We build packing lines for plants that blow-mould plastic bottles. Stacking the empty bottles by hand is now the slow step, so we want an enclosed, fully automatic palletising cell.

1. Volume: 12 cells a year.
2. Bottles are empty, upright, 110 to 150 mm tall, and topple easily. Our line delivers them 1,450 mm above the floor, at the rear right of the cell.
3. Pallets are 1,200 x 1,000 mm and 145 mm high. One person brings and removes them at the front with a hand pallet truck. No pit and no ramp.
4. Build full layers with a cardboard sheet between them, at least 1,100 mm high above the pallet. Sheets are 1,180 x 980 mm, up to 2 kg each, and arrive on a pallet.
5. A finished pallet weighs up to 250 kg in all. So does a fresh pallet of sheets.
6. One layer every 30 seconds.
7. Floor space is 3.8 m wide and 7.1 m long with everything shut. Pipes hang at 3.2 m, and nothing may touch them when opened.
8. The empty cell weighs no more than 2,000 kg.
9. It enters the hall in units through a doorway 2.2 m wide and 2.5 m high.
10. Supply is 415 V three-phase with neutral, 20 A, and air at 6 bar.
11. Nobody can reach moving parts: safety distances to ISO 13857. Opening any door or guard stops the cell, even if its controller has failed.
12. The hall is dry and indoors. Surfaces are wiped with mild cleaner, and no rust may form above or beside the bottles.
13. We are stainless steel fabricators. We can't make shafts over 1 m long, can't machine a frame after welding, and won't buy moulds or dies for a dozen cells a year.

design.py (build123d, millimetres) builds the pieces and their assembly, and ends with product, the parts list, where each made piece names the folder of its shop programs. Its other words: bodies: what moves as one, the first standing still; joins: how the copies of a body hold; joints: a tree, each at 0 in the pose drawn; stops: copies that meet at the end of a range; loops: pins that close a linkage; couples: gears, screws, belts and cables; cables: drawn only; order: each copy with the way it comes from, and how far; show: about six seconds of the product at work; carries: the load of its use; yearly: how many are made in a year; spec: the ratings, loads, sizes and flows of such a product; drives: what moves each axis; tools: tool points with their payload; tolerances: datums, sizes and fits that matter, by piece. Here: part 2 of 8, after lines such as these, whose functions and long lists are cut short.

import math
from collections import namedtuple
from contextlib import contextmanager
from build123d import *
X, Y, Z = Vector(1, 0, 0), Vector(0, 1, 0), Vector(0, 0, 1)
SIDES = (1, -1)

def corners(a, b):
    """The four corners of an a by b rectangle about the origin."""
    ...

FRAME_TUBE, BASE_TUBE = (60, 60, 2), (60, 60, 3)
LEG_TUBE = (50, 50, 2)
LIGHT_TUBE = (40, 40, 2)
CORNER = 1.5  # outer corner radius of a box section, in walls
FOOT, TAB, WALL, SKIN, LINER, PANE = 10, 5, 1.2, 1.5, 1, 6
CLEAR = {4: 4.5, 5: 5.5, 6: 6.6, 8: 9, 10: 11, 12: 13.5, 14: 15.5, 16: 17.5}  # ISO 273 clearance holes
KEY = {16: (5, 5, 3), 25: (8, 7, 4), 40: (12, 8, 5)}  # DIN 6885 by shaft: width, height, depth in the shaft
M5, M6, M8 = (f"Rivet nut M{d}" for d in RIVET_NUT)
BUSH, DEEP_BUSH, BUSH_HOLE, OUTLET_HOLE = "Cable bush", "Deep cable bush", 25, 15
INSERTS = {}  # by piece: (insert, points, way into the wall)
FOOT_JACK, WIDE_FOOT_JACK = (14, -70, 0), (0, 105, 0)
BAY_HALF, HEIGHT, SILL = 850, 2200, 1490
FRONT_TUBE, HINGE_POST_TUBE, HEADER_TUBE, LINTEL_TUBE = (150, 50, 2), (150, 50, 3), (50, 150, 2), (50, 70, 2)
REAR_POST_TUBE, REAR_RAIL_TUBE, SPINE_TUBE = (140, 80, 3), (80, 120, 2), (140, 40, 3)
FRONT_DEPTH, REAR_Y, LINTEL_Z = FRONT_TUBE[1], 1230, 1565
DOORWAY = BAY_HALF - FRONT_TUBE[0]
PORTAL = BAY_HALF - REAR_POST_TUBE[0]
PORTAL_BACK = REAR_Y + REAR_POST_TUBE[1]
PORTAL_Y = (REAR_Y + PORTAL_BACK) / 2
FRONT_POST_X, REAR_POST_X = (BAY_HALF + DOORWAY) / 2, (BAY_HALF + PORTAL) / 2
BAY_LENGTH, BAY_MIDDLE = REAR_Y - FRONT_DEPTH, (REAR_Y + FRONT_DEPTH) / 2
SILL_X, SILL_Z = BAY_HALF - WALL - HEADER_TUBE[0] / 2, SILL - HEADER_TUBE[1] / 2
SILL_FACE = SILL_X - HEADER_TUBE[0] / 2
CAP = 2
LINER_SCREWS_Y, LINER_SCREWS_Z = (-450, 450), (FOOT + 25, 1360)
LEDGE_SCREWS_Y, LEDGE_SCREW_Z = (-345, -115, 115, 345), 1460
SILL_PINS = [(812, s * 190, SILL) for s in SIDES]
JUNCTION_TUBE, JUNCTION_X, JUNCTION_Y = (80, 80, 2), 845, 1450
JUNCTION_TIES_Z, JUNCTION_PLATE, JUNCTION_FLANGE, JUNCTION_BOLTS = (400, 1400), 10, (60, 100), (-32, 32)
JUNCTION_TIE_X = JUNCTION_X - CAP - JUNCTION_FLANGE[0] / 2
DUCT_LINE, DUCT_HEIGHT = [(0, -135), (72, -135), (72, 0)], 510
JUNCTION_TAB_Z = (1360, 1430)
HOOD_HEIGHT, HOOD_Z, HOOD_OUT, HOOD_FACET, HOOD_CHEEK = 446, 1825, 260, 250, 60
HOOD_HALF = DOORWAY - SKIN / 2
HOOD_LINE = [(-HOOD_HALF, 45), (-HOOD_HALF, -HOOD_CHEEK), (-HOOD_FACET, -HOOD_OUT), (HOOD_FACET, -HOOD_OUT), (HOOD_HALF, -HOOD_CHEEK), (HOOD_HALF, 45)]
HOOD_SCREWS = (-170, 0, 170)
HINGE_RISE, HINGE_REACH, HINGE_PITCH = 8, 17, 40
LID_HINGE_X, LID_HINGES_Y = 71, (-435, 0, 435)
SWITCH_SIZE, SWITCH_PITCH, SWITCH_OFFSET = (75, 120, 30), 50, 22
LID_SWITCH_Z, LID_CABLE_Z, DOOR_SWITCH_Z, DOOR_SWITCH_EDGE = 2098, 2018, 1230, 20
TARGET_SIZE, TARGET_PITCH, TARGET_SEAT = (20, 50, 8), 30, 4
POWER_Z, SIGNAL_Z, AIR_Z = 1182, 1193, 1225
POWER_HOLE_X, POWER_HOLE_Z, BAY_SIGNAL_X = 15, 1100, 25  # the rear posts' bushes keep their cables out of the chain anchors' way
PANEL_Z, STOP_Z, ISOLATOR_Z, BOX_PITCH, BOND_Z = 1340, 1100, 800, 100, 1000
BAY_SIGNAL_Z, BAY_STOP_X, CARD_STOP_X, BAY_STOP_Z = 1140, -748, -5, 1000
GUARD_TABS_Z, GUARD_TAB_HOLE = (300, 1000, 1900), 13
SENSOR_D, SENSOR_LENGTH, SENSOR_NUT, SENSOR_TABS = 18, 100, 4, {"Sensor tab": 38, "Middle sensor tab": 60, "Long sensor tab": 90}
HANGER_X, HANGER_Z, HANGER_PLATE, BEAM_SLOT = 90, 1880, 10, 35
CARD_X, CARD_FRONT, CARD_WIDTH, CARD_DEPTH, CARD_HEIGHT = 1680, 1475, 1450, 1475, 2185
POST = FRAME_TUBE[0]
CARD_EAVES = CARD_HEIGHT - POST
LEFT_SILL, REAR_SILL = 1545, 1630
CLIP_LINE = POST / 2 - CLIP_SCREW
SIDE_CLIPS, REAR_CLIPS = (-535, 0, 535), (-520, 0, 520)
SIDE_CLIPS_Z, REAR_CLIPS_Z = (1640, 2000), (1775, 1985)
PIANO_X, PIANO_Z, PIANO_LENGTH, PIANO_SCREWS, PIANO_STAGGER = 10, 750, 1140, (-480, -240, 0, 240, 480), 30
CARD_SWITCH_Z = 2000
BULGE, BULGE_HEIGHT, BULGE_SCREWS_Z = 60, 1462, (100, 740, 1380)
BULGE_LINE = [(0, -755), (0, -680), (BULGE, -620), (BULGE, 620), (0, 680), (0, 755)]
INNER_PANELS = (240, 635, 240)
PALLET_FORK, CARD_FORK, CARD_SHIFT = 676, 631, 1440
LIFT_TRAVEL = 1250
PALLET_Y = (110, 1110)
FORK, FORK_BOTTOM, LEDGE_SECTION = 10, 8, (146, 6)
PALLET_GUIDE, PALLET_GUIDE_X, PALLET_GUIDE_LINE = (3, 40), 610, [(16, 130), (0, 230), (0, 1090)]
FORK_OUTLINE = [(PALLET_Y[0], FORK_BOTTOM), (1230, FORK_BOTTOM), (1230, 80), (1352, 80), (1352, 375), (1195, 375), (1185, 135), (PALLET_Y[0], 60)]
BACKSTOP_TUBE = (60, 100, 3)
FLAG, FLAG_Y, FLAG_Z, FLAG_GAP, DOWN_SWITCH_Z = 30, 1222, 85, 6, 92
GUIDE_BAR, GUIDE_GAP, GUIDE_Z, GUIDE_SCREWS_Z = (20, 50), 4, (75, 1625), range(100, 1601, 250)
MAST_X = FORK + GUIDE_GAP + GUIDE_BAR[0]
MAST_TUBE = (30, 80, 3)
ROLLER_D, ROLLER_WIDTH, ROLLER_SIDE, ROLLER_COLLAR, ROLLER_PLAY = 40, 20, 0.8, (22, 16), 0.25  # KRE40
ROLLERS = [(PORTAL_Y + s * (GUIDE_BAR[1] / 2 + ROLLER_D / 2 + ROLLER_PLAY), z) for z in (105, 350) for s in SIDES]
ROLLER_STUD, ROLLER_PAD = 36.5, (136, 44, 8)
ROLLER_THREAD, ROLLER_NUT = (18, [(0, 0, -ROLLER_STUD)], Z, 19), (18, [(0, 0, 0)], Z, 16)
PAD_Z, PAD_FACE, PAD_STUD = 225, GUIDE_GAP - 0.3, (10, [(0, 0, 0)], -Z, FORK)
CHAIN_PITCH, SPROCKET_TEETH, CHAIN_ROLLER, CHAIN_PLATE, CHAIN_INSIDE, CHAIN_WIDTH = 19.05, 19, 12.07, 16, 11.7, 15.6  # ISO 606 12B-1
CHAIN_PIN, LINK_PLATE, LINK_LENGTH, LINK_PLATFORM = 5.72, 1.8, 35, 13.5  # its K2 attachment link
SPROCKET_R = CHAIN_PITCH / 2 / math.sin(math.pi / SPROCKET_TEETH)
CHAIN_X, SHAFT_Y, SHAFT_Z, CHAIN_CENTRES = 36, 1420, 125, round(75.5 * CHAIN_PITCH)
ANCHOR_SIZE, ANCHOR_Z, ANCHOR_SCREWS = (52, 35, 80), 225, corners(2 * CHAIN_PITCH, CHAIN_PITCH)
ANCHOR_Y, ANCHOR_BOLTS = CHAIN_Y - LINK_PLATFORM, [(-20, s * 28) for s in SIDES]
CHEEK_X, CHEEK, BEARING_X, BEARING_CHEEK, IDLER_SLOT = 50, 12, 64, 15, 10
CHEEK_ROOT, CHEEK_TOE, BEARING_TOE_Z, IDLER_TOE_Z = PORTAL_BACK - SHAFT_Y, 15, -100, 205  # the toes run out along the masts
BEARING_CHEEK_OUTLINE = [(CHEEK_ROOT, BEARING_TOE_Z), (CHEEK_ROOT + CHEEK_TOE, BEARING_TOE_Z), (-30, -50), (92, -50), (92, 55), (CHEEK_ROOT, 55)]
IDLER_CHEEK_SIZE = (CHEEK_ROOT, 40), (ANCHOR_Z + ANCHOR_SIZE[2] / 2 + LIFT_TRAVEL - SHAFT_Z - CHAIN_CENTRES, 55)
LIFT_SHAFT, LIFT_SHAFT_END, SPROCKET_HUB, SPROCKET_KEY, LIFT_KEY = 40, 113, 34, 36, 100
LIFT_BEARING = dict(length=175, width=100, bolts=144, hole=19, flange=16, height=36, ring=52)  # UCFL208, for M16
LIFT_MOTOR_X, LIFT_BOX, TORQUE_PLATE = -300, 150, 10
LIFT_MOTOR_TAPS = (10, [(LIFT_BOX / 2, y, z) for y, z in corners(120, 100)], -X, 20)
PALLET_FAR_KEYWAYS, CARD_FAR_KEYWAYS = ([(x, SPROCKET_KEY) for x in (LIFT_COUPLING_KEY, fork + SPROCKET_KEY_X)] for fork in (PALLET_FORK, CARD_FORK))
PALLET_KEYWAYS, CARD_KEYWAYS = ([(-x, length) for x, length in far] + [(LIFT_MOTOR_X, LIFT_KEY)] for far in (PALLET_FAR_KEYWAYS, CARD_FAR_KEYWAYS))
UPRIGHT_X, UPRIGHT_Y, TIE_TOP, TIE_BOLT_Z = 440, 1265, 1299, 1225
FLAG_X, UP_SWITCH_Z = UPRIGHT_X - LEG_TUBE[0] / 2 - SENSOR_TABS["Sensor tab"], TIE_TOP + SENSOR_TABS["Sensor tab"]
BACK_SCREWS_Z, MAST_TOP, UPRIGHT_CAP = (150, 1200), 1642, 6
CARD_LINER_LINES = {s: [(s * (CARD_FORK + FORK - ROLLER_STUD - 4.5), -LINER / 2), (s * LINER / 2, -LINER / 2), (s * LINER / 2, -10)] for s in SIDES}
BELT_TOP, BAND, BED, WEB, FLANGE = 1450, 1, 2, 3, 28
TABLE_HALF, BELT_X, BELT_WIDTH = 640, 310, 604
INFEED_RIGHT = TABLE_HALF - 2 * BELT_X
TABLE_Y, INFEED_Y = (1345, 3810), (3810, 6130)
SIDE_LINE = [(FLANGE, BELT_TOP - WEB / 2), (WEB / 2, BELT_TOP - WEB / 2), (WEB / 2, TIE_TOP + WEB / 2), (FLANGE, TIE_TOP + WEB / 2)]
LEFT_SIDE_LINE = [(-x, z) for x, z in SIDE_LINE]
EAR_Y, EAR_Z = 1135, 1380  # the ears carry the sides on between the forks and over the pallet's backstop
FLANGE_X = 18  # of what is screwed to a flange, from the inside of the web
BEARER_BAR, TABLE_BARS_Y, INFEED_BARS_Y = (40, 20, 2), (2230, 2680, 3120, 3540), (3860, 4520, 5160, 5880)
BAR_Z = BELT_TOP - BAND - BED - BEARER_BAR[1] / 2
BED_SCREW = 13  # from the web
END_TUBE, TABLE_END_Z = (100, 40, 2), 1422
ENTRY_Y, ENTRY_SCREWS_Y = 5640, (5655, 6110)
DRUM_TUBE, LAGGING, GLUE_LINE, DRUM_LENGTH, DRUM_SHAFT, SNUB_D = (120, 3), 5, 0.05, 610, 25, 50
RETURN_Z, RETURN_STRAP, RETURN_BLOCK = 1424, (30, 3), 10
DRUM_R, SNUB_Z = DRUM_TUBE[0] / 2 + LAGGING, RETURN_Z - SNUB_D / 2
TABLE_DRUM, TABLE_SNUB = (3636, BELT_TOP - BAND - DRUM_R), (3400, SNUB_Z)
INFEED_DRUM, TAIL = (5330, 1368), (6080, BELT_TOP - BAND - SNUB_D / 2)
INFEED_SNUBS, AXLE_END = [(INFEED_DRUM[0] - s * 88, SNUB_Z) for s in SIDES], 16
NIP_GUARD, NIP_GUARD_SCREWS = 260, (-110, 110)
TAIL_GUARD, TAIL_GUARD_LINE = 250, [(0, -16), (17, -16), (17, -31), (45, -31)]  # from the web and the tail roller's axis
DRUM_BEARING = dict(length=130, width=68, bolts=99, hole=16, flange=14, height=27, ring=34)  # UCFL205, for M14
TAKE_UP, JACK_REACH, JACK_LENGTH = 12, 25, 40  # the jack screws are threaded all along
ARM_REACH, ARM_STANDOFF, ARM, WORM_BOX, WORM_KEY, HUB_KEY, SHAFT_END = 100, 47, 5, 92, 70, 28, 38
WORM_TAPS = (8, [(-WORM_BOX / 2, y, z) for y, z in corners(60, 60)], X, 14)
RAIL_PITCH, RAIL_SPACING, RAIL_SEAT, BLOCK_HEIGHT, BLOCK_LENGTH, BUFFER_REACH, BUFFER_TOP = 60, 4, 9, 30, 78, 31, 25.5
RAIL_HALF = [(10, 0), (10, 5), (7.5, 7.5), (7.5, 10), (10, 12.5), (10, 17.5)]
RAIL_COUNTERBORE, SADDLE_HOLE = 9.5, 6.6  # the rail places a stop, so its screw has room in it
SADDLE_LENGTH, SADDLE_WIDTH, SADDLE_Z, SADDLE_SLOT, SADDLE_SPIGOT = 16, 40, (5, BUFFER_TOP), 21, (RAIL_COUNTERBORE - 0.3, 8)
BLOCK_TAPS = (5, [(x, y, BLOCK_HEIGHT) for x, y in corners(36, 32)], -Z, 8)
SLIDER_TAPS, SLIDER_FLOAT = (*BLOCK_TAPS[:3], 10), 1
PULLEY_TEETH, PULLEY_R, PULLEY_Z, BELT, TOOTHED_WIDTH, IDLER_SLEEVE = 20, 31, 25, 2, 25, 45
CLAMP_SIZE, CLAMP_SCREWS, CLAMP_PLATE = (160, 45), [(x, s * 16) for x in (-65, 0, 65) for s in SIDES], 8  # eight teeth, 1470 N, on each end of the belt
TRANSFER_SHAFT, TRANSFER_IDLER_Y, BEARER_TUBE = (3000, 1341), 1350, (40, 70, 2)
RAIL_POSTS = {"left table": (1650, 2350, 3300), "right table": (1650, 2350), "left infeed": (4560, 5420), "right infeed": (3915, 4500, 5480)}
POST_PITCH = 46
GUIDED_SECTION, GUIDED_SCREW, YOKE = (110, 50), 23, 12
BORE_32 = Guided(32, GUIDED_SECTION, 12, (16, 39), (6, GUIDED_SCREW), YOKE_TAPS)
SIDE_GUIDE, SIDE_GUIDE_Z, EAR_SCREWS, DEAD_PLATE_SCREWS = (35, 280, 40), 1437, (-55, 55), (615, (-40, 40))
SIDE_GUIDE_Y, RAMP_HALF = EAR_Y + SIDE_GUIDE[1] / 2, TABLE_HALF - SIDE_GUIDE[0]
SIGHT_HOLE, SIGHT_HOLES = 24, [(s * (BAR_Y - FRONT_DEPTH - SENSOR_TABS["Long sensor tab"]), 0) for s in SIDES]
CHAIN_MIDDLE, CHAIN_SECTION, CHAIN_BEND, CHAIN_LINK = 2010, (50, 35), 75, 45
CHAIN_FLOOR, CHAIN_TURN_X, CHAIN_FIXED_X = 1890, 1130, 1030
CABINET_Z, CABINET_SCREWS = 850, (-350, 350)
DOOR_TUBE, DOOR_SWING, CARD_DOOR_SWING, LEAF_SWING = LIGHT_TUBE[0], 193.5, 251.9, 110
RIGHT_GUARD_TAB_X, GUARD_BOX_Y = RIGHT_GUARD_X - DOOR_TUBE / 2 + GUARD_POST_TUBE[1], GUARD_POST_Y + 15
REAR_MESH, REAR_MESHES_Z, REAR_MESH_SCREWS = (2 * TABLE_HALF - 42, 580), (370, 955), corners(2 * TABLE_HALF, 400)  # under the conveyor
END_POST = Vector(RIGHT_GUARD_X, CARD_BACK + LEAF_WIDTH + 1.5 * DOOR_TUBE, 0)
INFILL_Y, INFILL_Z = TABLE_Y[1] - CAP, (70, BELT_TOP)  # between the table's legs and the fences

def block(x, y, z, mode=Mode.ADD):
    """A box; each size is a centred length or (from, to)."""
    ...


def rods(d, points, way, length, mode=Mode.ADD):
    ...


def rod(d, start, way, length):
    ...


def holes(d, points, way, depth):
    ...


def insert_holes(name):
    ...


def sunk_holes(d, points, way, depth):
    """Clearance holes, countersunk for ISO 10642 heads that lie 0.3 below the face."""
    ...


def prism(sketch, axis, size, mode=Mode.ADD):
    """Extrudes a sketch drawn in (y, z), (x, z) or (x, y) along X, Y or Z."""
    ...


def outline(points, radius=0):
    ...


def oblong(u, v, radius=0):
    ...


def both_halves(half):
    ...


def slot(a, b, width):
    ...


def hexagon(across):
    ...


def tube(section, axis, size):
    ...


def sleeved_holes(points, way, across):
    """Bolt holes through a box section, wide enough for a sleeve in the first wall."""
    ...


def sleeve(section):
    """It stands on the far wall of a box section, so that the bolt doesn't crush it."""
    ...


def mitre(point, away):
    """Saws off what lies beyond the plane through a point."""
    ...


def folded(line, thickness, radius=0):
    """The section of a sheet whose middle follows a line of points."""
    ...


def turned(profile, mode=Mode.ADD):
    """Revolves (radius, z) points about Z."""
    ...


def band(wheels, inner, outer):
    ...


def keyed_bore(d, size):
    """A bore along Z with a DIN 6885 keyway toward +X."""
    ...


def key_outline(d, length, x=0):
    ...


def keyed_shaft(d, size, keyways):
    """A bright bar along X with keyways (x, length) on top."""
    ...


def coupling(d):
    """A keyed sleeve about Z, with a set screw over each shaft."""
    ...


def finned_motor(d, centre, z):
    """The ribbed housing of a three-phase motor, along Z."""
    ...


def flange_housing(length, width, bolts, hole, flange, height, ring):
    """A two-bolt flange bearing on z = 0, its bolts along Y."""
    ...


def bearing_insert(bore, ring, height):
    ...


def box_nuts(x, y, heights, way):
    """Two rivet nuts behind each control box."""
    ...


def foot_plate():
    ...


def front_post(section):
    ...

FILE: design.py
def guide_nuts(s, section):
    """Those of a lift's mast on side s, for its guide bar."""
    return M8, [(-s * section[0] / 2, 0, z) for z in GUIDE_SCREWS_Z], X * s


def rear_post_inserts(s):
    through = [(0, AIR_Z), (-s * BAY_SIGNAL_X, BAY_SIGNAL_Z)]
    return [(M5, [(0, REAR_Y - PORTAL_Y, LID_SWITCH_Z + k * SWITCH_PITCH / 2) for k in SIDES], Y), guide_nuts(s, REAR_POST_TUBE),
            (DEEP_BUSH, [(x, REAR_Y - PORTAL_Y, z) for x, z in (*through, (0, LID_CABLE_Z))], Y),
            (DEEP_BUSH, [(x, PORTAL_BACK - PORTAL_Y, z) for x, z in (*through, (0, SIGNAL_Z))], -Y)]


HOOD_NUTS = M5, [(-FRONT_TUBE[0] / 2, 0, HOOD_Z + z) for z in HOOD_SCREWS], X


def make_wide_foot():
    with BuildPart() as piece:
        prism(oblong(FRONT_TUBE[0], (0, 160), 3), Z, (0, FOOT))
        holes(12, [WIDE_FOOT_JACK], Z, FOOT)
        holes(CLEAR[12], [(0, 138, 0)], Z, FOOT)  # for an M12 floor anchor
    return piece.part


def make_foot():
    with BuildPart() as piece:
        foot_plate()
    return piece.part


def make_conveyor_foot():
    with BuildPart() as piece:
        foot_plate()
    return piece.part


INSERTS["Hinge post"] = [HOOD_NUTS]


def make_hinge_post():
    with BuildPart() as piece:
        front_post(HINGE_POST_TUBE)
        insert_holes("Hinge post")
    return piece.part


INSERTS["Latch post"] = [HOOD_NUTS,
                         (M5, [(DOOR_SWITCH_EDGE - FRONT_TUBE[0] / 2, -FRONT_DEPTH / 2, DOOR_SWITCH_Z + s * SWITCH_PITCH / 2) for s in SIDES], Y),
                         box_nuts(-FRONT_POST_X - BAY_STOP_X, -FRONT_DEPTH / 2, [BAY_STOP_Z], Y),
                         (BUSH, [(-FRONT_POST_X - BAY_STOP_X, -FRONT_DEPTH / 2, BAY_SIGNAL_Z)], Y)]


def make_latch_post():
    with BuildPart() as piece:
        front_post(FRONT_TUBE)
        holes(OUTLET_HOLE, [(-FRONT_POST_X - BAY_STOP_X, -FRONT_DEPTH / 2, BAY_STOP_Z)], Y, 5)
        insert_holes("Latch post")
    return piece.part


def make_header():
    with BuildPart() as piece:
        tube(HEADER_TUBE, X, 2 * BAY_HALF)
        for s in SIDES:
            mitre((s * FRONT_POST_X, 0, 0), X * s - Z)
    return piece.part


def make_lintel():
    with BuildPart() as piece:
        tube(LINTEL_TUBE, X, 2 * DOORWAY)
    return piece.part


INSERTS["Rear post"] = [*rear_post_inserts(1),
                        (M8, [(JUNCTION_TIE_X - REAR_POST_X, PORTAL_BACK - PORTAL_Y, z + dz) for z in JUNCTION_TIES_Z for dz in JUNCTION_BOLTS], -Y)]


def make_rear_post():
    with BuildPart() as piece:
        tube(REAR_POST_TUBE, Z, (FOOT, HEIGHT - CAP))
        insert_holes("Rear post")
    return piece.part


INSERTS["Panel post"] = [*rear_post_inserts(-1), box_nuts(-REAR_POST_TUBE[0] / 2, 0, (PANEL_Z, STOP_Z), X),
                         (DEEP_BUSH, [(0, REAR_Y - PORTAL_Y, SIGNAL_Z), (POWER_HOLE_X, REAR_Y - PORTAL_Y, POWER_HOLE_Z)], Y),
                         (DEEP_BUSH, [(POWER_HOLE_X, PORTAL_BACK - PORTAL_Y, POWER_HOLE_Z)], -Y),
                         (M6, [(LIGHT_TUBE[0] + GUARD_TAB_HOLE - REAR_POST_TUBE[0] / 2, PORTAL_BACK - PORTAL_Y, z) for z in GUARD_TABS_Z], -Y),
                         (M6, [(POWER_HOLE_X, PORTAL_BACK - PORTAL_Y, BOND_Z)], -Y)]


def make_panel_post():
    with BuildPart() as piece:
        tube(REAR_POST_TUBE, Z, (FOOT, HEIGHT - CAP))
        holes(OUTLET_HOLE, [(-REAR_POST_TUBE[0] / 2, 0, z) for z in (PANEL_Z, STOP_Z)], X, 5)
        insert_holes("Panel post")
    return piece.part


def make_rear_post_cap():
    with BuildPart() as piece:
        prism(oblong(*REAR_POST_TUBE[:2], CORNER * REAR_POST_TUBE[2]), Z, (-CAP, 0))
    return piece.part


def make_rear_rail():
    with BuildPart() as piece:
        tube(REAR_RAIL_TUBE, X, 2 * PORTAL)
    return piece.part


INSERTS["Sill"] = [(M5, [(SILL_FACE - SILL_X, y, LINER_SCREWS_Z[1] - SILL_Z) for y in LINER_SCREWS_Y], X),
                   (M5, [(SILL_FACE - SILL_X, y, LEDGE_SCREW_Z - SILL_Z) for y in LEDGE_SCREWS_Y], X),
                   (M6, [(x - SILL_X, y, z - SILL_Z) for x, y, z in SILL_PINS], -Z)]


def make_sill():
    with BuildPart() as piece:
        tube(HEADER_TUBE, Y, BAY_LENGTH)
        insert_holes("Sill")
    return piece.part


INSERTS["Skirting rail"] = [(M5, [(SILL_FACE - SILL_X, y, 0) for y in LINER_SCREWS_Y], X)]


def make_skirting_rail():
    with BuildPart() as piece:
        tube(LEG_TUBE, Y, BAY_LENGTH)
        insert_holes("Skirting rail")
    return piece.part


INSERTS["Spine"] = [(M5, [(x, y + dy, SPINE_TUBE[1] / 2) for y in LID_HINGES_Y for x, dy in corners(2 * (LID_HINGE_X - HINGE_REACH), HINGE_PITCH)], -Z)]


def make_spine():
    with BuildPart() as piece:
        tube(SPINE_TUBE, Y, BAY_LENGTH)
        insert_holes("Spine")
    return piece.part


def make_front_hanger():
    with BuildPart() as piece:
        tube(LEG_TUBE, Z, (HANGER_PLATE, HEIGHT - HEADER_TUBE[1] - HANGER_Z))
    return piece.part


def make_rear_hanger():
    with BuildPart() as piece:
        tube(LEG_TUBE, Z, (HANGER_PLATE, HEIGHT - REAR_RAIL_TUBE[1] - HANGER_Z))
    return piece.part


def make_hanger_plate():
    with BuildPart() as piece:
        prism(oblong(2 * HANGER_X + LEG_TUBE[0], LEG_TUBE[1], 3), Z, (0, HANGER_PLATE))
        holes(CLEAR[8], [(s * BEAM_SLOT, 0, 0) for s in SIDES], Z, HANGER_PLATE)
    return piece.part


def make_bay_wall():
    with BuildPart() as piece:
        block(WALL, BAY_LENGTH, (FOOT, SILL))
    return piece.part


def make_bay_liner():
    with BuildPart() as piece:
        prism(oblong(BAY_LENGTH - 80, (FOOT + 3, LINER_SCREWS_Z[1] + 25), 5), X, LINER)
        holes(CLEAR[5], [(-LINER, y, z) for y in LINER_SCREWS_Y for z in LINER_SCREWS_Z], X, 2 * LINER)
    return piece.part


INSERTS["Junction post"] = [(BUSH, [(0, JUNCTION_TUBE[1] / 2, z) for z in (SIGNAL_Z, AIR_Z, CHAIN_FLOOR + CHAIN_SECTION[1] / 2, CARD_SWITCH_Z)], -Y)]


def make_junction_post():
    """The leads to the head and to the card door's switch rise inside it, out of the card's way."""
    with BuildPart() as piece:
        tube(JUNCTION_TUBE, Z, (FOOT, HEIGHT - CAP))
        insert_holes("Junction post")
    return piece.part


def make_junction_tab():
    """It ties the junction post to the card bay's latch post, in the corner between them."""
    with BuildPart() as piece:
        block((0, TAB), (JUNCTION_Y, CARD_FRONT), JUNCTION_TAB_Z)
    return piece.part


def make_junction_cap():
    with BuildPart() as piece:
        prism(oblong(*JUNCTION_TUBE[:2], CORNER * JUNCTION_TUBE[2]), Z, (-CAP, 0))
    return piece.part


def make_junction_panel():
    with BuildPart() as piece:
        block((-CAP, 0), (0, JUNCTION_Y + 40 - PORTAL_BACK), (FOOT, HEIGHT))
    return piece.part


def make_junction_tie():
    """It reaches round the junction post, and ends in the flange by which the two bays are bolted together."""
    with BuildPart() as piece:
        half, post = JUNCTION_FLANGE[0] / 2, JUNCTION_Y + JUNCTION_TUBE[1] - PORTAL_BACK
        prism(outline([(-half, JUNCTION_PLATE), (half, JUNCTION_PLATE), (half, post), (100, post), (100, post + 30), (-half, post + 30)], 1), Z, JUNCTION_PLATE)
    return piece.part


def make_junction_flange():
    with BuildPart() as piece:
        prism(oblong(*JUNCTION_FLANGE, 3), Y, (0, JUNCTION_PLATE))
        for z in JUNCTION_BOLTS:
            prism(slot((0, z - 3), (0, z + 3), CLEAR[8]), Y, (0, JUNCTION_PLATE), Mode.SUBTRACT)
    return piece.part


def make_junction_bracket():
    with BuildPart() as piece:
        prism(folded(DUCT_LINE, CAP), Z, (FOOT, FOOT + DUCT_HEIGHT))
    return piece.part


def make_junction_bracket_cap():
    with BuildPart() as piece:
        prism(oblong((0, DUCT_LINE[1][0] + 1), (DUCT_LINE[1][1] - 1, 0), 2), Z, (0, CAP))
    return piece.part


def make_hood_face():
    with BuildPart() as piece:
        prism(folded(HOOD_LINE, SKIN), Z, HOOD_HEIGHT)
        holes(CLEAR[6], [(-BAY_HALF, FRONT_DEPTH / 2, z) for z in HOOD_SCREWS], X, 2 * BAY_HALF)
    return piece.part


def make_hood_plate():
    with BuildPart() as piece:
        prism(outline([(-HOOD_HALF, 0), *HOOD_LINE[1:-1], (HOOD_HALF, 0)], 3), Z, SKIN)
    return piece.part


def make_guard_switch():
    with BuildPart() as piece:
        width, length, height = SWITCH_SIZE
        prism(oblong((SWITCH_OFFSET - width / 2, SWITCH_OFFSET + width / 2), length, 10), Z, (0, height))
        chamfer(piece.edges().group_by(Axis.Z)[-1], 3)
        holes(24, [(SWITCH_OFFSET + width / 2, 0, 0)], Z, height)
        holes(CLEAR[5], [(0, s * SWITCH_PITCH / 2, 0) for s in SIDES], Z, height)
    return piece.part


def make_switch_target():
    with BuildPart() as piece:
        prism(oblong(*TARGET_SIZE[:2], 4), Z, (0, TARGET_SIZE[2]))
        holes(CLEAR[5], [(0, s * TARGET_PITCH / 2, 0) for s in SIDES], Z, TARGET_SIZE[2])
        holes(11, [(0, s * TARGET_PITCH / 2, TARGET_SEAT) for s in SIDES], Z, TARGET_SIZE[2])
    return piece.part


# ---------------------------------------------------------------- card bay

def card_post():
    tube(FRAME_TUBE, Z, (FOOT, CARD_EAVES))


def side_nuts(s):
    """Those of a post on the right, for the wall and for the window that lies on its side s."""
    return [(M5, [(POST / 2, s * CLIP_LINE, z) for z in SIDE_CLIPS_Z], -X), (M6, [(POST / 2, 0, z) for z in BULGE_SCREWS_Z], -X)]


def clip_nuts(across, up):
    """Those for window clips, in the face of a post or rail that looks toward +Y."""
    return M5, [(x, POST / 2, z) for x in across for z in up], -Y


def top_rail(length):
    """A mitred rail along X, its outer face toward +Y."""
    tube(FRAME_TUBE, X, length + POST)
    for s in SIDES:
        mitre((s * length / 2, 0, 0), X * s - Y)


INSERTS["Card latch post"] = [(M5, [(CLIP_LINE, POST / 2, CARD_SWITCH_Z + s * SWITCH_PITCH / 2) for s in SIDES], -Y)]


def make_card_latch_post():
    with BuildPart() as piece:
        card_post()
        insert_holes("Card latch post")
    return piece.part


INSERTS["Card hinge post"] = [*side_nuts(1), (M5, [(PIANO_X, -POST / 2, PIANO_Z + z - PIANO_STAGGER) for z in PIANO_SCREWS], Y),
                              box_nuts(CARD_STOP_X, POST / 2, [BAY_STOP_Z], -Y), (BUSH, [(CARD_STOP_X, POST / 2, SIGNAL_Z)], -Y)]


def make_card_hinge_post():
    with BuildPart() as piece:
        card_post()
        holes(OUTLET_HOLE, [(CARD_STOP_X, POST / 2, BAY_STOP_Z)], -Y, 5)
        insert_holes("Card hinge post")
    return piece.part


INSERTS["Card left post"] = [clip_nuts([CLIP_LINE], REAR_CLIPS_Z),
                             (M6, [(RIGHT_GUARD_TAB_X + GUARD_TAB_HOLE - CARD_X + CARD_WIDTH / 2, POST / 2, z) for z in GUARD_TABS_Z], -Y)]


def make_card_left_post():
    with BuildPart() as piece:
        card_post()
        insert_holes("Card left post")
    return piece.part


INSERTS["Card right post"] = [*side_nuts(-1), clip_nuts([-CLIP_LINE], REAR_CLIPS_Z)]


def make_card_right_post():
    with BuildPart() as piece:
        card_post()
        insert_holes("Card right post")
    return piece.part


def make_front_top_rail():
    with BuildPart() as piece:
        top_rail(CARD_WIDTH)
    return piece.part


INSERTS["Rear top rail"] = [clip_nuts(REAR_CLIPS, [-CLIP_LINE])]


def make_rear_top_rail():
    with BuildPart() as piece:
        top_rail(CARD_WIDTH)
        insert_holes("Rear top rail")
    return piece.part


def make_left_top_rail():
    with BuildPart() as piece:
        top_rail(CARD_DEPTH)
    return piece.part


INSERTS["Right top rail"] = [clip_nuts(SIDE_CLIPS, [-CLIP_LINE])]


def make_right_top_rail():
    with BuildPart() as piece:
        top_rail(CARD_DEPTH)
        insert_holes("Right top rail")
    return piece.part


def make_side_rail():
    with BuildPart() as piece:
        tube(FRAME_TUBE, Y, CARD_DEPTH - POST)
    return piece.part


def make_rear_bottom_rail():
    with BuildPart() as piece:
        tube(FRAME_TUBE, X, CARD_WIDTH - POST)
    return piece.part


INSERTS["Right sill"] = [clip_nuts(SIDE_CLIPS, [CLIP_LINE])]


def make_right_sill():
    with BuildPart() as piece:
        tube(FRAME_TUBE, X, CARD_DEPTH - POST)
        insert_holes("Right sill")
    return piece.part


INSERTS["Rear sill"] = [clip_nuts(REAR_CLIPS, [CLIP_LINE])]


def make_rear_sill():
    with BuildPart() as piece:
        tube(FRAME_TUBE, X, CARD_WIDTH - POST)
        insert_holes("Rear sill")
    return piece.part


def make_rear_wall():
    with BuildPart() as piece:
        block(CARD_WIDTH - 20, (0, WALL), (FOOT + 10, REAR_SILL - 35))
    return piece.part


def make_narrow_inner_panel():
    with BuildPart() as piece:
        prism(oblong(INNER_PANELS[0], (FOOT + 10, LEFT_SILL - 6), 25), X, (0, WALL))
    return piece.part


def make_wide_inner_panel():
    with BuildPart() as piece:
        prism(oblong(INNER_PANELS[1], (FOOT + 10, LEFT_SILL - 6), 25), X, (0, WALL))
        holes(SENSOR_D, [(0, 0, LEFT_SILL - POST - SENSOR_TABS["Long sensor tab"])], X, WALL)
    return piece.part


def make_right_wall():
    with BuildPart() as piece:
        prism(folded(BULGE_LINE, WALL), Z, (FOOT, BULGE_HEIGHT))
        holes(CLEAR[6], [(-WALL, s * CARD_DEPTH / 2, z) for s in SIDES for z in BULGE_SCREWS_Z], X, 2 * WALL)
    return piece.part


def make_right_wall_cap():
    with BuildPart() as piece:
        prism(outline(BULGE_LINE[1:-1], 2), Z, (0, WALL))
    return piece.part


# ---------------------------------------------------------------- lifts

def sprocket():
    """A 19-tooth 12B wheel about Z."""
    with BuildSketch() as teeth:
        Circle(SPROCKET_R + 4)
        with PolarLocations(SPROCKET_R, SPROCKET_TEETH):
            Circle(CHAIN_ROLLER / 2 + 0.1, mode=Mode.SUBTRACT)
            Polygon((-2, -5.7), (6, -9), (6, 9), (-2, 5.7), align=None, mode=Mode.SUBTRACT)
    prism(teeth.sketch, Z, 11)


def bevel_gear_motor(motor, length):
    """A hollow-shaft bevel-helical box about X, with motor, brake, fan cowl and encoder standing on it."""
    prism(oblong(164, (-108, 150), 25), X, LIFT_BOX)
    rod(motor, (0, 0, 150), Z, 20)
    finned_motor(motor, (0, 0), (170, 170 + length))
    rod(motor, (0, 0, 170 + length), Z, 130)
    rod(58, (0, 0, 300 + length), Z, 50)
    prism(oblong(100, (190, 300), 8), X, (-motor / 2 - 45, -30))
    holes(55.1, [(-LIFT_BOX / 2, 0, 0)], X, LIFT_BOX)
    holes(130.2, [(-20.1, 0, 0)], X, 40.2)
    holes(*LIFT_MOTOR_TAPS)


def liner_holes(switches):
    """For a back liner's screws, and for the lift's switches to look through."""
    holes(CLEAR[5], [(s * UPRIGHT_X, 0, z) for s in SIDES for z in BACK_SCREWS_Z], -Y, LINER)
    holes(SIGHT_HOLE, [(FLAG_X, 0, z) for z in switches], -Y, LINER)


def card_liner(s):
    """One of two sheets whose turned edges are spot welded together; the rollers' nuts pass its outer edge."""
    prism(folded(CARD_LINER_LINES[s], LINER), Z, (FOOT + 5, MAST_TOP - 1))
    liner_holes([DOWN_SWITCH_Z, UP_SWITCH_Z])


def buffer_nuts(fork):
    return M6, [(s * (fork + FORK / 2), 0, POST / 2) for s in SIDES], -Z


LINER_NUTS = M5, [(0, -LEG_TUBE[1] / 2, z) for z in BACK_SCREWS_Z], Y


INSERTS["Pallet base tie"] = [buffer_nuts(PALLET_FORK)]


def make_pallet_base_tie():
    with BuildPart() as piece:
        tube(BASE_TUBE, X, 2 * (PALLET_FORK + MAST_X))
        insert_holes("Pallet base tie")
    return piece.part


INSERTS["Card base tie"] = [buffer_nuts(CARD_FORK)]


def make_card_base_tie():
    with BuildPart() as piece:
        tube(BASE_TUBE, X, 2 * (CARD_FORK + MAST_X))
        insert_holes("Card base tie")
    return piece.part


def make_lift_buffer():
    with BuildPart() as piece:
        rod(16, (0, 0, 0), Z, 10)
        rod(6, (0, 0, 0), -Z, 10)
    return piece.part


INSERTS["Card mast"] = [guide_nuts(1, MAST_TUBE)]


def make_card_mast():
    with BuildPart() as piece:
        tube(MAST_TUBE, Z, (FOOT, GUIDE_Z[1]))
        insert_holes("Card mast")
    return piece.part


INSERTS["Pallet upright"] = [LINER_NUTS]


def make_pallet_upright():
    with BuildPart() as piece:
        tube(LEG_TUBE, Z, (FOOT + POST, TIE_TOP - LEG_TUBE[1]))
        sleeved_holes([(LEG_TUBE[0] / 2, 0, TIE_BOLT_Z)], -X, LEG_TUBE[0])
        insert_holes("Pallet upright")
    return piece.part


def make_upright_sleeve():
    with BuildPart() as piece:
        sleeve(LEG_TUBE)
    return piece.part


INSERTS["Card upright"] = [LINER_NUTS]


def make_card_upright():
    with BuildPart() as piece:
        tube(LEG_TUBE, Z, (FOOT + POST, MAST_TOP - UPRIGHT_CAP))
        insert_holes("Card upright")
    return piece.part


def make_upright_cap():
    with BuildPart() as piece:
        prism(oblong(*LEG_TUBE[:2], 3), Z, (0, UPRIGHT_CAP))
        holes(6, [(0, 0, 0)], Z, UPRIGHT_CAP)
    return piece.part


def make_guide_bar():
    """It is shimmed plumb on its mast; its ground edges are greased. A loaded roller presses with 3.8 kN, 630 MPa, where aged 17-4PH bears 1950."""
    with BuildPart() as piece:
        block(*GUIDE_BAR, GUIDE_Z)
        sunk_holes(8, [(-GUIDE_BAR[0] / 2, 0, z) for z in GUIDE_SCREWS_Z], X, GUIDE_BAR[0])
    return piece.part


def make_bearing_cheek():
    """Its toe spreads the chain's pull along the wall of the mast."""
    with BuildPart() as piece:
        prism(outline(BEARING_CHEEK_OUTLINE, 3), X, BEARING_CHEEK)
        prism(slot((0, 0), (0, 80), 50), X, BEARING_CHEEK, Mode.SUBTRACT)
        holes(16, [(-BEARING_CHEEK / 2, s * LIFT_BEARING["bolts"] / 2, 0) for s in SIDES], X, BEARING_CHEEK)
    return piece.part


def idler_cheek(profile):
    """The idler's bolt is set up in the slot, and holds 15 kN on its masked faces against the chain's 3 kN; the lower edge is the lift's top stop."""
    prism(profile, X, CHEEK)
    prism(slot((0, 0), (0, IDLER_SLOT), CLEAR[16]), X, CHEEK, Mode.SUBTRACT)


def make_idler_cheek():
    with BuildPart() as piece:
        idler_cheek(oblong(*IDLER_CHEEK_SIZE, 3))
    return piece.part


def make_pallet_idler_cheek():
    """Its toe spreads the idler's load along the wide, thin wall of the post."""
    (root, tip), (bottom, top) = IDLER_CHEEK_SIZE
    with BuildPart() as piece:
        idler_cheek(outline([(root, bottom), (tip, bottom), (tip, top), (root + CHEEK_TOE, IDLER_TOE_Z), (root, IDLER_TOE_Z)], 3))
    return piece.part


def make_torque_plate():
    with BuildPart() as piece:
        tie, top = PORTAL_Y + POST / 2 - SHAFT_Y, FOOT + POST - SHAFT_Z
        prism(outline([(tie, -110), (80, -110), (80, 70), (-80, 70), (tie - 50, top + 15), (tie - 50, top), (tie, top)]), X, (0, TORQUE_PLATE))
        prism(slot((0, 0), (0, 90), 70), X, (0, TORQUE_PLATE), Mode.SUBTRACT)
        holes(CLEAR[10], [(0, y, z) for _, y, z in LIFT_MOTOR_TAPS[1]], X, TORQUE_PLATE)
    return piece.part


def make_fork():
    with BuildPart() as piece:
        prism(outline(FORK_OUTLINE, 6), X, FORK)
        holes(ROLLER_COLLAR[0], [(-FORK / 2, y, z) for y, z in ROLLERS], X, FORK)
        holes(PAD_STUD[0], [(-FORK / 2, PORTAL_Y, PAD_Z)], X, FORK)
        holes(CLEAR[8], [(-FORK / 2, ANCHOR_Y + y, ANCHOR_Z + z) for y, z in ANCHOR_BOLTS], X, FORK)
    return piece.part


def make_roller_pad():
    """It thickens the fork to the length of two rollers' collars; both are reamed together after welding."""
    with BuildPart() as piece:
        prism(oblong(*ROLLER_PAD[:2], 10), X, ROLLER_PAD[2])
        holes(ROLLER_COLLAR[0], [(-ROLLER_PAD[2] / 2, y - PORTAL_Y, 0) for y, _ in ROLLERS[:2]], X, ROLLER_PAD[2])
    return piece.part


def make_lift_flag():
    """The down switch sees it over the first 20 of the travel, the up switch over the last 13."""
    with BuildPart() as piece:
        block(FLAG, (PALLET_Y[1] + BACKSTOP_TUBE[0], FLAG_Y), FLAG)
    return piece.part


def make_fork_ledge():
    """The pallet's edge stands on it; the truck runs in between the two."""
    with BuildPart() as piece:
        block(LEDGE_SECTION[0], (PALLET_Y[0] + 10, PALLET_Y[1]), (0, LEDGE_SECTION[1]))
    return piece.part


def make_pallet_guide():
    """Its flared end leads the pallet to within 10 of the middle."""
    with BuildPart() as piece:
        prism(folded(PALLET_GUIDE_LINE, PALLET_GUIDE[0]), Z, PALLET_GUIDE[1])
    return piece.part


def make_pallet_backstop():
    with BuildPart() as piece:
        tube(BACKSTOP_TUBE, X, 2 * PALLET_FORK)
    return piece.part


def make_card_backstop():
    with BuildPart() as piece:
        tube(BACKSTOP_TUBE, X, 2 * CARD_FORK)
    return piece.part


def make_chain_anchor():
    with BuildPart() as piece:
        block(ANCHOR_SIZE[0], (-ANCHOR_SIZE[1], 0), ANCHOR_SIZE[2])
        holes(6, [(x, 0, z) for x, z in ANCHOR_SCREWS], -Y, 22)
        holes(8, [(-ANCHOR_SIZE[0] / 2, y, z) for y, z in ANCHOR_BOLTS], X, 20)
    return piece.part


def make_chain_attachment():
    """The chain's K2 link: two bent outer plates, riveted on two pins through the links beside it."""
    with BuildPart() as piece:
        side, wing = (CHAIN_WIDTH + LINK_PLATE) / 2 + 0.1, LINK_PLATE / 2 - LINK_PLATFORM
        rods(CHAIN_PIN, [(-side - 2, 0, s * CHAIN_PITCH / 2) for s in SIDES], X, 2 * side + 4)
        for s in SIDES:
            prism(folded([(s * side, CHAIN_PLATE / 2), (s * side, wing), (s * ANCHOR_SIZE[0] / 2, wing)], LINK_PLATE, 2), Z, LINK_LENGTH)
        holes(CLEAR[6], [(x, 0, z) for x, z in ANCHOR_SCREWS], -Y, LINK_PLATFORM)
    return piece.part


def make_thrust_pad():
    """It is screwed out from inside the fork until it clears the guide bar by 0.3."""
    with BuildPart() as piece:
        turned([(0, -FORK), (5, -FORK), (5, PAD_FACE - 3), (14, PAD_FACE - 3), (14, PAD_FACE - 1), (13, PAD_FACE), (0, PAD_FACE)])
        prism(hexagon(5), Z, (-FORK, 4 - FORK), Mode.SUBTRACT)
    return piece.part

def make_roller_stud():
    """It is turned until its roller meets the guide bar; the collar's throw of 1 is left out"""
    with BuildPart() as piece:
        head = ROLLER_WIDTH + 2 * ROLLER_SIDE
        turned([(0, 0), (15, 0), (15, 3), (11, 3), (11, head - 3), (15, head - 3), (15, head), (0, head)])
        rod(ROLLER_COLLAR[0] - 0.03, (0, 0, 0), -Z, ROLLER_COLLAR[1])
        rod(ROLLER_THREAD[0], (0, 0, 0), -Z, ROLLER_STUD)
        prism(hexagon(8), Z, (head - 6, head), Mode.SUBTRACT)
    return piece.part


def make_track_roller():
    with BuildPart() as piece:
        rod(ROLLER_D, (0, 0, ROLLER_SIDE), Z, ROLLER_WIDTH)
        holes(22.06, [(0, 0, ROLLER_SIDE)], Z, ROLLER_WIDTH)
        for z, way in ((0, Z), (ROLLER_WIDTH + 2 * ROLLER_SIDE, -Z)):
            holes(30.4, [(0, 0, z)], way, 3.05)
    return piece.part


def make_roller_nut():
    with BuildPart() as piece:
        prism(hexagon(27), Z, (0, ROLLER_NUT[3]))
        rod(36, (0, 0, 0), Z, 3)
        holes(*ROLLER_NUT)
    return piece.part


def make_pallet_lift_shaft():
    with BuildPart() as piece:
        keyed_shaft(LIFT_SHAFT, (-PALLET_FORK - LIFT_SHAFT_END, 0), PALLET_KEYWAYS)
    return piece.part


def make_pallet_lift_extension():
    with BuildPart() as piece:
        keyed_shaft(LIFT_SHAFT, (0, PALLET_FORK + LIFT_SHAFT_END), PALLET_FAR_KEYWAYS)
    return piece.part


def make_card_lift_shaft():
    with BuildPart() as piece:
        keyed_shaft(LIFT_SHAFT, (-CARD_FORK - LIFT_SHAFT_END, 0), CARD_KEYWAYS)
    return piece.part


def make_card_lift_extension():
    with BuildPart() as piece:
        keyed_shaft(LIFT_SHAFT, (0, CARD_FORK + LIFT_SHAFT_END), CARD_FAR_KEYWAYS)
    return piece.part


def make_lift_coupling():
    with BuildPart() as piece:
        coupling(LIFT_SHAFT)
    return piece.part


def make_sprocket_key():
    with BuildPart() as piece:
        prism(key_outline(LIFT_SHAFT, SPROCKET_KEY), Z, (0, KEY[LIFT_SHAFT][1]))
    return piece.part


def make_lift_key():
    with BuildPart() as piece:
        prism(key_outline(LIFT_SHAFT, LIFT_KEY), Z, (0, KEY[LIFT_SHAFT][1]))
    return piece.part


def make_drive_sprocket():
    with BuildPart() as piece:
        sprocket()
        rod(80, (0, 0, 0), -Z, SPROCKET_HUB)
        keyed_bore(LIFT_SHAFT, (-SPROCKET_HUB, 6))
        holes(8, [(0, 40, -22)], -Y, 22)
    return piece.part


def make_idler_sprocket():
    with BuildPart() as piece:
        sprocket()
        holes(30.06, [(0, 0, -6)], Z, 12)
    return piece.part


def make_idler_sprocket_hub():
    with BuildPart() as piece:
        half = CHEEK_X - CHAIN_X
        turned([(8.1, -half), (18, -half), (18, -5.55), (15, -5.55), (15, 5.55), (18, 5.55), (18, half), (8.1, half)])
    return piece.part


def make_lift_chain():
    with BuildPart() as piece:
        wheels = [(0, 0, SPROCKET_R), (0, CHAIN_CENTRES, SPROCKET_R)]
        prism(band(wheels, -CHAIN_PLATE / 2, CHAIN_PLATE / 2), X, CHAIN_WIDTH)  # the links as one band
        prism(band(wheels, -CHAIN_PLATE, 4), X, CHAIN_INSIDE, Mode.SUBTRACT)
        ends = [(-SPROCKET_R, ANCHOR_Z - SHAFT_Z + z) for z in (-CHAIN_PITCH, LIFT_TRAVEL + CHAIN_PITCH)]
        prism(slot(*ends, CHAIN_PIN + 0.1), X, CHAIN_WIDTH, Mode.SUBTRACT)  # the band stands still, so the bushes of the K2 link are one slot
    return piece.part


def make_lift_bearing():
    with BuildPart() as piece:
        flange_housing(**LIFT_BEARING)
    return piece.part


def make_lift_bearing_insert():
    with BuildPart() as piece:
        bearing_insert(LIFT_SHAFT, LIFT_BEARING["ring"], 51)
        holes(8, [(26, 0, 44)], -X, 8)
    return piece.part


def make_pallet_lift_motor():
    with BuildPart() as piece:
        bevel_gear_motor(164, 210)
    return piece.part


def make_pallet_lift_output():
    with BuildPart() as piece:
        lift_output()
    return piece.part


def make_card_lift_motor():
    with BuildPart() as piece:
        bevel_gear_motor(138, 150)
    return piece.part


def make_card_lift_output():
    with BuildPart() as piece:
        lift_output()
    return piece.part


def lift_output():
    """The hollow shaft about Z, with its last wheel."""
    rod(55, (0, 0, -LIFT_BOX / 2 - 6), Z, LIFT_BOX + 12)
    rod(130, (0, 0, -20), Z, 40)
    keyed_bore(LIFT_SHAFT, LIFT_BOX + 12)


def make_pallet_back_liner():
    """The rollers' nuts pass its edges."""
    with BuildPart() as piece:
        prism(oblong(2 * (PALLET_FORK + FORK - ROLLER_STUD) - 9, (FOOT + 5, TIE_TOP - 5), 5), Y, (-LINER, 0))
        liner_holes([DOWN_SWITCH_Z])
    return piece.part


def make_card_back_liner():
    with BuildPart() as piece:
        card_liner(1)
    return piece.part


def make_card_left_liner():
    with BuildPart() as piece:
        card_liner(-1)
    return piece.part


def make_mast_cover():
    with BuildPart() as piece:
        prism(oblong(CARD_WIDTH - POST - 6, (-35, 240), 5), Z, WALL)
        holes(CLEAR[6], [(s * UPRIGHT_X, 0, -WALL) for s in SIDES], Z, 2 * WALL)
    return piece.part


# ---------------------------------------------------------------- conveyor frame

def conveyor_side(s, length):
    """A channel whose flanges look toward side s; the inside of its web lies on x = 0."""
    prism(folded(SIDE_LINE if s > 0 else LEFT_SIDE_LINE, WEB), Y, length)


def flange_nuts(s, posts):
    return M5, [(s * FLANGE_X, y + k * POST_PITCH / 2, BELT_TOP) for y in posts for k in SIDES], -Z


def nip_guard_nuts(s):
    return M5, [(s * FLANGE_X, INFEED_DRUM[0] + y, TIE_TOP) for y in NIP_GUARD_SCREWS], Z


def web_holes(d, points, slide=0):
    for y, z in points:
        if slide:
            prism(slot((y - slide / 2, z), (y + slide / 2, z), d), X, 2 * WEB, Mode.SUBTRACT)
        else:
            holes(d, [(-WEB, y, z)], X, 2 * WEB)


def bearing_holes(centre, arm=0, slide=0):
    y, z = centre
    web_holes(36, [centre], slide)
    web_holes(CLEAR[14], [(y + s * DRUM_BEARING["bolts"] / 2, z) for s in SIDES], slide)
    web_holes(CLEAR[10], [(y + arm * ARM_REACH, z)] * abs(arm), slide)


def table_side(s):
    """The bearings of both shafts are set in slots to tension the belts."""
    conveyor_side(s, TABLE_Y)
    bearing_holes(TABLE_DRUM, int(s < 0), TAKE_UP)


def infeed_side(s):
    conveyor_side(s, INFEED_Y)
    bearing_holes(INFEED_DRUM, -int(s > 0))
    web_holes(CLEAR[8], INFEED_SNUBS)
    web_holes(CLEAR[8], [TAIL], 2 * TAKE_UP)


def bed_nuts(half):
    return M5, [(s * (half - BED_SCREW), 0, BEARER_BAR[1] / 2) for s in SIDES], -Z


INSERTS["Left table side"] = [flange_nuts(-1, RAIL_POSTS["left table"])]


def make_left_table_side():
    with BuildPart() as piece:
        table_side(-1)
        bearing_holes(TRANSFER_SHAFT, 1, TAKE_UP)
        insert_holes("Left table side")
    return piece.part


INSERTS["Right table side"] = [flange_nuts(1, RAIL_POSTS["right table"])]


def make_right_table_side():
    with BuildPart() as piece:
        table_side(1)
        web_holes(CLEAR[8], [TABLE_SNUB])
        insert_holes("Right table side")
    return piece.part


INSERTS["Left infeed side"] = [flange_nuts(-1, RAIL_POSTS["left infeed"]), nip_guard_nuts(-1)]


def make_left_infeed_side():
    with BuildPart() as piece:
        infeed_side(-1)
        insert_holes("Left infeed side")
    return piece.part


INSERTS["Right infeed side"] = [flange_nuts(1, RAIL_POSTS["right infeed"]), nip_guard_nuts(1), (M5, [(FLANGE_X, y, BELT_TOP) for y in ENTRY_SCREWS_Y], -Z)]


def make_right_infeed_side():
    with BuildPart() as piece:
        infeed_side(1)
        insert_holes("Right infeed side")
    return piece.part


def make_gate_ear():
    with BuildPart() as piece:
        tie = UPRIGHT_Y - LEG_TUBE[0] / 2
        prism(outline([(EAR_Y, EAR_Z), (tie - 50, EAR_Z), (tie, TIE_TOP), (TABLE_Y[0], TIE_TOP), (TABLE_Y[0], BELT_TOP), (EAR_Y, BELT_TOP)], 1), X, TAB)
        web_holes(CLEAR[6], [(SIDE_GUIDE_Y + y, SIDE_GUIDE_Z) for y in EAR_SCREWS])
    return piece.part


def make_front_tie():
    with BuildPart() as piece:
        tube(LEG_TUBE, X, 2 * (TABLE_HALF + TAB))
    return piece.part


def make_table_tie():
    with BuildPart() as piece:
        tube(LEG_TUBE, X, 2 * TABLE_HALF + LEG_TUBE[0])
    return piece.part


def make_infeed_tie():
    with BuildPart() as piece:
        tube(LEG_TUBE, X, TABLE_HALF + INFEED_RIGHT + LEG_TUBE[0])
    return piece.part


def make_conveyor_leg():
    with BuildPart() as piece:
        tube(LEG_TUBE, Z, (FOOT, TIE_TOP - LEG_TUBE[1]))
    return piece.part


INSERTS["Table leg"] = [(M5, [(0, LEG_TUBE[1] / 2, middle + z) for middle in REAR_MESHES_Z for x, z in REAR_MESH_SCREWS if x > 0], -Y)]


def make_table_leg():
    with BuildPart() as piece:
        tube(LEG_TUBE, Z, (FOOT, TIE_TOP - LEG_TUBE[1]))
        insert_holes("Table leg")
    return piece.part


INSERTS["Cabinet leg"] = [(M8, [(-LEG_TUBE[0] / 2, 0, CABINET_Z + z) for z in CABINET_SCREWS], X)]


def make_cabinet_leg():
    with BuildPart() as piece:
        tube(LEG_TUBE, Z, (FOOT, TIE_TOP - LEG_TUBE[1]))
        insert_holes("Cabinet leg")
    return piece.part


INSERTS["Table bed bar"] = [bed_nuts(TABLE_HALF)]


def make_table_bed_bar():
    with BuildPart() as piece:
        tube(BEARER_BAR, X, 2 * TABLE_HALF)
        insert_holes("Table bed bar")
    return piece.part


INSERTS["Infeed bed bar"] = [bed_nuts(TABLE_HALF - BELT_X)]


def make_infeed_bed_bar():
    with BuildPart() as piece:
        tube(BEARER_BAR, X, 2 * (TABLE_HALF - BELT_X))
        insert_holes("Infeed bed bar")
    return piece.part


def make_table_return_strap():
    """It carries the belts' lower runs over the transfer plate; at 350 N they sag 1 between straps."""
    with BuildPart() as piece:
        block(2 * (TABLE_HALF - 2), RETURN_STRAP[0], (-RETURN_STRAP[1], 0))
    return piece.part


def make_infeed_return_strap():
    with BuildPart() as piece:
        block(2 * (TABLE_HALF - BELT_X - 2), RETURN_STRAP[0], (-RETURN_STRAP[1], 0))
    return piece.part


def make_return_strap_block():
    with BuildPart() as piece:
        block(RETURN_BLOCK, RETURN_STRAP[0], (0, BAR_Z - BEARER_BAR[1] / 2 - RETURN_Z))
    return piece.part


def make_nip_bulkhead():
    with BuildPart() as piece:
        block(2 * (TABLE_HALF - BELT_X), CAP, (TIE_TOP + 1, RETURN_Z - 7))
    return piece.part


def make_nip_cover():
    """With the two bulkheads it shuts in the infeed's drum, which lies outside the fence."""
    with BuildPart() as piece:
        prism(oblong(2 * (TABLE_HALF - BELT_X + FLANGE), NIP_GUARD + CAP, 5), Z, (-LINER, 0))
        holes(CLEAR[5], [(s * (TABLE_HALF - BELT_X + FLANGE_X), y) for s in SIDES for y in NIP_GUARD_SCREWS], -Z, LINER)
    return piece.part


def make_tail_guard():
    """Outside the fence, it shuts the slot beside the belt and the tail roller's end; a long key reaches the jack screw over it"""
    with BuildPart() as piece:
        prism(folded(TAIL_GUARD_LINE, SKIN), Y, TAIL_GUARD)
    return piece.part


def make_table_end():
    with BuildPart() as piece:
        tube(END_TUBE, X, (0, TABLE_HALF))
    return piece.part


def make_end_bulkhead():
    """It shuts the slot between the last tie and the table's end, behind the drum."""
    with BuildPart() as piece:
        block((0, TABLE_HALF), CAP, (TIE_TOP, TABLE_END_Z - END_TUBE[1] / 2))
    return piece.part


def make_rear_infill():
    """Its tongue reaches into the channel of the conveyor's side."""
    with BuildPart() as piece:
        leg, web, flange, post = TABLE_HALF + LEG_TUBE[0] / 2, TABLE_HALF + TAB, TABLE_HALF + FLANGE + 2, END_POST.X - DOOR_TUBE / 2 - 3
        (bottom, top), under, over = INFILL_Z, TIE_TOP - 2, TIE_TOP + 8
        prism(outline([(leg, bottom), (post, bottom), (post, top - 8), (web, top - 8), (web, over), (flange, over), (flange, under), (leg, under)], 1), Y, CAP)
    return piece.part


def make_side_entry_plate():
    """Bottles slide across it from the line onto the infeed."""
    with BuildPart() as piece:
        prism(outline([(-26, 0), (85, 0), (115, 150), (30, 490), (-26, 490)], 4), Z, (0, BED))
        holes(CLEAR[5], [(FLANGE_X, y - ENTRY_Y) for y in ENTRY_SCREWS_Y], Z, BED)
        holes(11, [(-BED_SCREW, INFEED_BARS_Y[-1] - ENTRY_Y)], Z, BED)
    return piece.part


def make_snub_hanger():
    """It stands on two ties, and carries the inner ends of the table's snub roller and drum."""
    with BuildPart() as piece:
        prism(oblong((TABLE_SNUB[0] - 20, TABLE_Y[1]), (TIE_TOP, SNUB_Z + 17), 2), X, (-WEB, 0))
        web_holes(CLEAR[8], [TABLE_SNUB])
        bearing_holes(TABLE_DRUM, 0, TAKE_UP)
    return piece.part


def make_tie_lug():
    with BuildPart() as piece:
        prism(oblong(40, (-18, TIE_TOP - LEG_TUBE[1] - TIE_BOLT_Z), 2), X, TAB)
        holes(CLEAR[8], [(-TAB / 2, 0, 0)], X, TAB)
    return piece.part


def make_take_up_lug():
    with BuildPart() as piece:
        prism(oblong((0, 26), 30, 1), Y, 12)
        holes(8, [(10, -6, 0)], Y, 12)
    return piece.part


# ---------------------------------------------------------------- rails, toothed belts and worm drives

def rail_holes(travel, blocks):
    """Where a rail's holes lie, from the middle of the carriage at the start of its travel."""
    first = -blocks / 2 - BLOCK_LENGTH / 2 - BUFFER_REACH
    return [first + k * RAIL_PITCH for k in range(round((travel - 2 * first) / RAIL_PITCH) + 1)]


def rail_screws(travel, blocks, spacing=RAIL_SPACING):
    """These light axes take a screw in each end hole, and one every so many holes between."""
    every = rail_holes(travel, blocks)
    return every[:-2:spacing] + every[-1:]


def rail_section(play=0, side=0):
    right = [(y + play + side, z + play * (z > 15)) for y, z in RAIL_HALF]
    return outline(both_halves(right))


def rail_block(taps, side=0):
    block(BLOCK_LENGTH, 44, (4.6, BLOCK_HEIGHT))
    prism(rail_section(0.04, side), X, BLOCK_LENGTH, Mode.SUBTRACT)
    holes(*taps)


def profile_rail(travel, blocks, hole=6, counterbore=RAIL_COUNTERBORE):
    every = rail_holes(travel, blocks)
    prism(rail_section(), X, (every[0] - 20, every[-1] + 20))
    holes(hole, [(x, 0, 0) for x in every], Z, 20)
    holes(counterbore, [(x, 0, RAIL_SEAT) for x in every[1:-1]], Z, 20)
    holes(RAIL_COUNTERBORE, [(x, 0, RAIL_SEAT) for x in (every[0], every[-1])], Z, 20)


def pulley():
    with BuildSketch() as teeth:
        Circle(PULLEY_R)
        with PolarLocations(PULLEY_R, PULLEY_TEETH):
            Polygon((-2.4, -2.5), (1, -4), (1, 4), (-2.4, 2.5), align=None, mode=Mode.SUBTRACT)
    prism(teeth.sketch, Z, (PULLEY_Z - 14, PULLEY_Z + 14))
    rods(70, [(0, 0, PULLEY_Z - 17), (0, 0, PULLEY_Z + 13)], Z, 4)


def belt_clamp(height):
    block(*CLAMP_SIZE, (-height, 0))
    holes(CLEAR[5], CLAMP_SCREWS, -Z, height)


def toothed_belt(centres):
    """A cut length, tensioned to 400 N, whose ends meet in the clamp; it is drawn closed and without teeth"""
    prism(band([(0, 0, PULLEY_R), (-centres, 0, PULLEY_R)], 0, BELT), Z, (PULLEY_Z - TOOTHED_WIDTH / 2, PULLEY_Z + TOOTHED_WIDTH / 2))


def worm_gear_motor(length):
    """A size 50 hollow-shaft worm box about X, with its motor hanging below."""
    prism(oblong((-60, 85), 120, 20), X, WORM_BOX)
    rod(120, (0, 50, -60), -Z, 20)
    finned_motor(130, (0, 50), (-220, -80))
    rod(130, (0, 50, -220), -Z, length)
    prism(oblong(80, (-180, -100), 8), Y, (100, 155))
    rod(60, (WORM_BOX / 2, 0, 0), X, 10)  # the cover of the shaft's free end
    holes(40.1, [(-WORM_BOX / 2, 0, 0)], X, WORM_BOX + 7)
    holes(76.2, [(-12.1, 0, 0)], X, 24.2)
    holes(*WORM_TAPS)


def worm_output():
    rod(40, (0, 0, -WORM_BOX / 2 - 2), Z, WORM_BOX + 4)
    rod(76, (0, 0, -12), Z, 24)
    keyed_bore(DRUM_SHAFT, WORM_BOX + 4)


def guided_body(length, stroke, screws, size=BORE_32):
    """A guided cylinder standing on z = 0, which pushes toward -Z."""
    (guide, guide_x), (screw, screw_x) = size.guides, size.screws
    prism(oblong(*size.section, 4), Z, (0, length))
    for x, y in corners(screw_x - 3, size.section[1] - 4):  # grooves for the reed switches
        block((x - 2.5, x + 2.5), (y - 2, y + 2), (0, length), Mode.SUBTRACT)
    holes(guide + 0.06, [(s * guide_x, 0, 0) for s in SIDES], Z, length)
    holes(size.rod + 0.06, [(0, 0, 0)], Z, 16)
    holes(size.bore, [(0, 0, 15)], Z, stroke + 12)
    holes(CLEAR[screw], [(s * screw_x, -30, z) for s in SIDES for z in screws], Y, 60)


def guided_rods(length, stroke, size=BORE_32):
    guide, guide_x = size.guides
    prism(oblong(size.section[0] - 4, size.section[1] - 6, 3), Z, (-YOKE, -1))
    rods(guide, [(s * guide_x, 0, -1) for s in SIDES], Z, length - 1)
    rod(size.rod, (0, 0, -1), Z, stroke + 17)
    rod(size.bore - 0.1, (0, 0, stroke + 15), Z, 12)
    holes(*size.taps)


def make_rail_block():
    with BuildPart() as piece:
        rail_block(BLOCK_TAPS)
    return piece.part


def make_sliding_block():
    with BuildPart() as piece:
        rail_block(SLIDER_TAPS)
    return piece.part


def make_floating_block():
    """It floats sideways on the left rail."""
    with BuildPart() as piece:
        rail_block(SLIDER_TAPS, SLIDER_FLOAT)
    return piece.part


def saddle(x, top):
    """A block that straddles a rail along X; its slot ends at top."""
    block(x, SADDLE_WIDTH, SADDLE_Z)
    block(x, SADDLE_SLOT, (0, top), Mode.SUBTRACT)
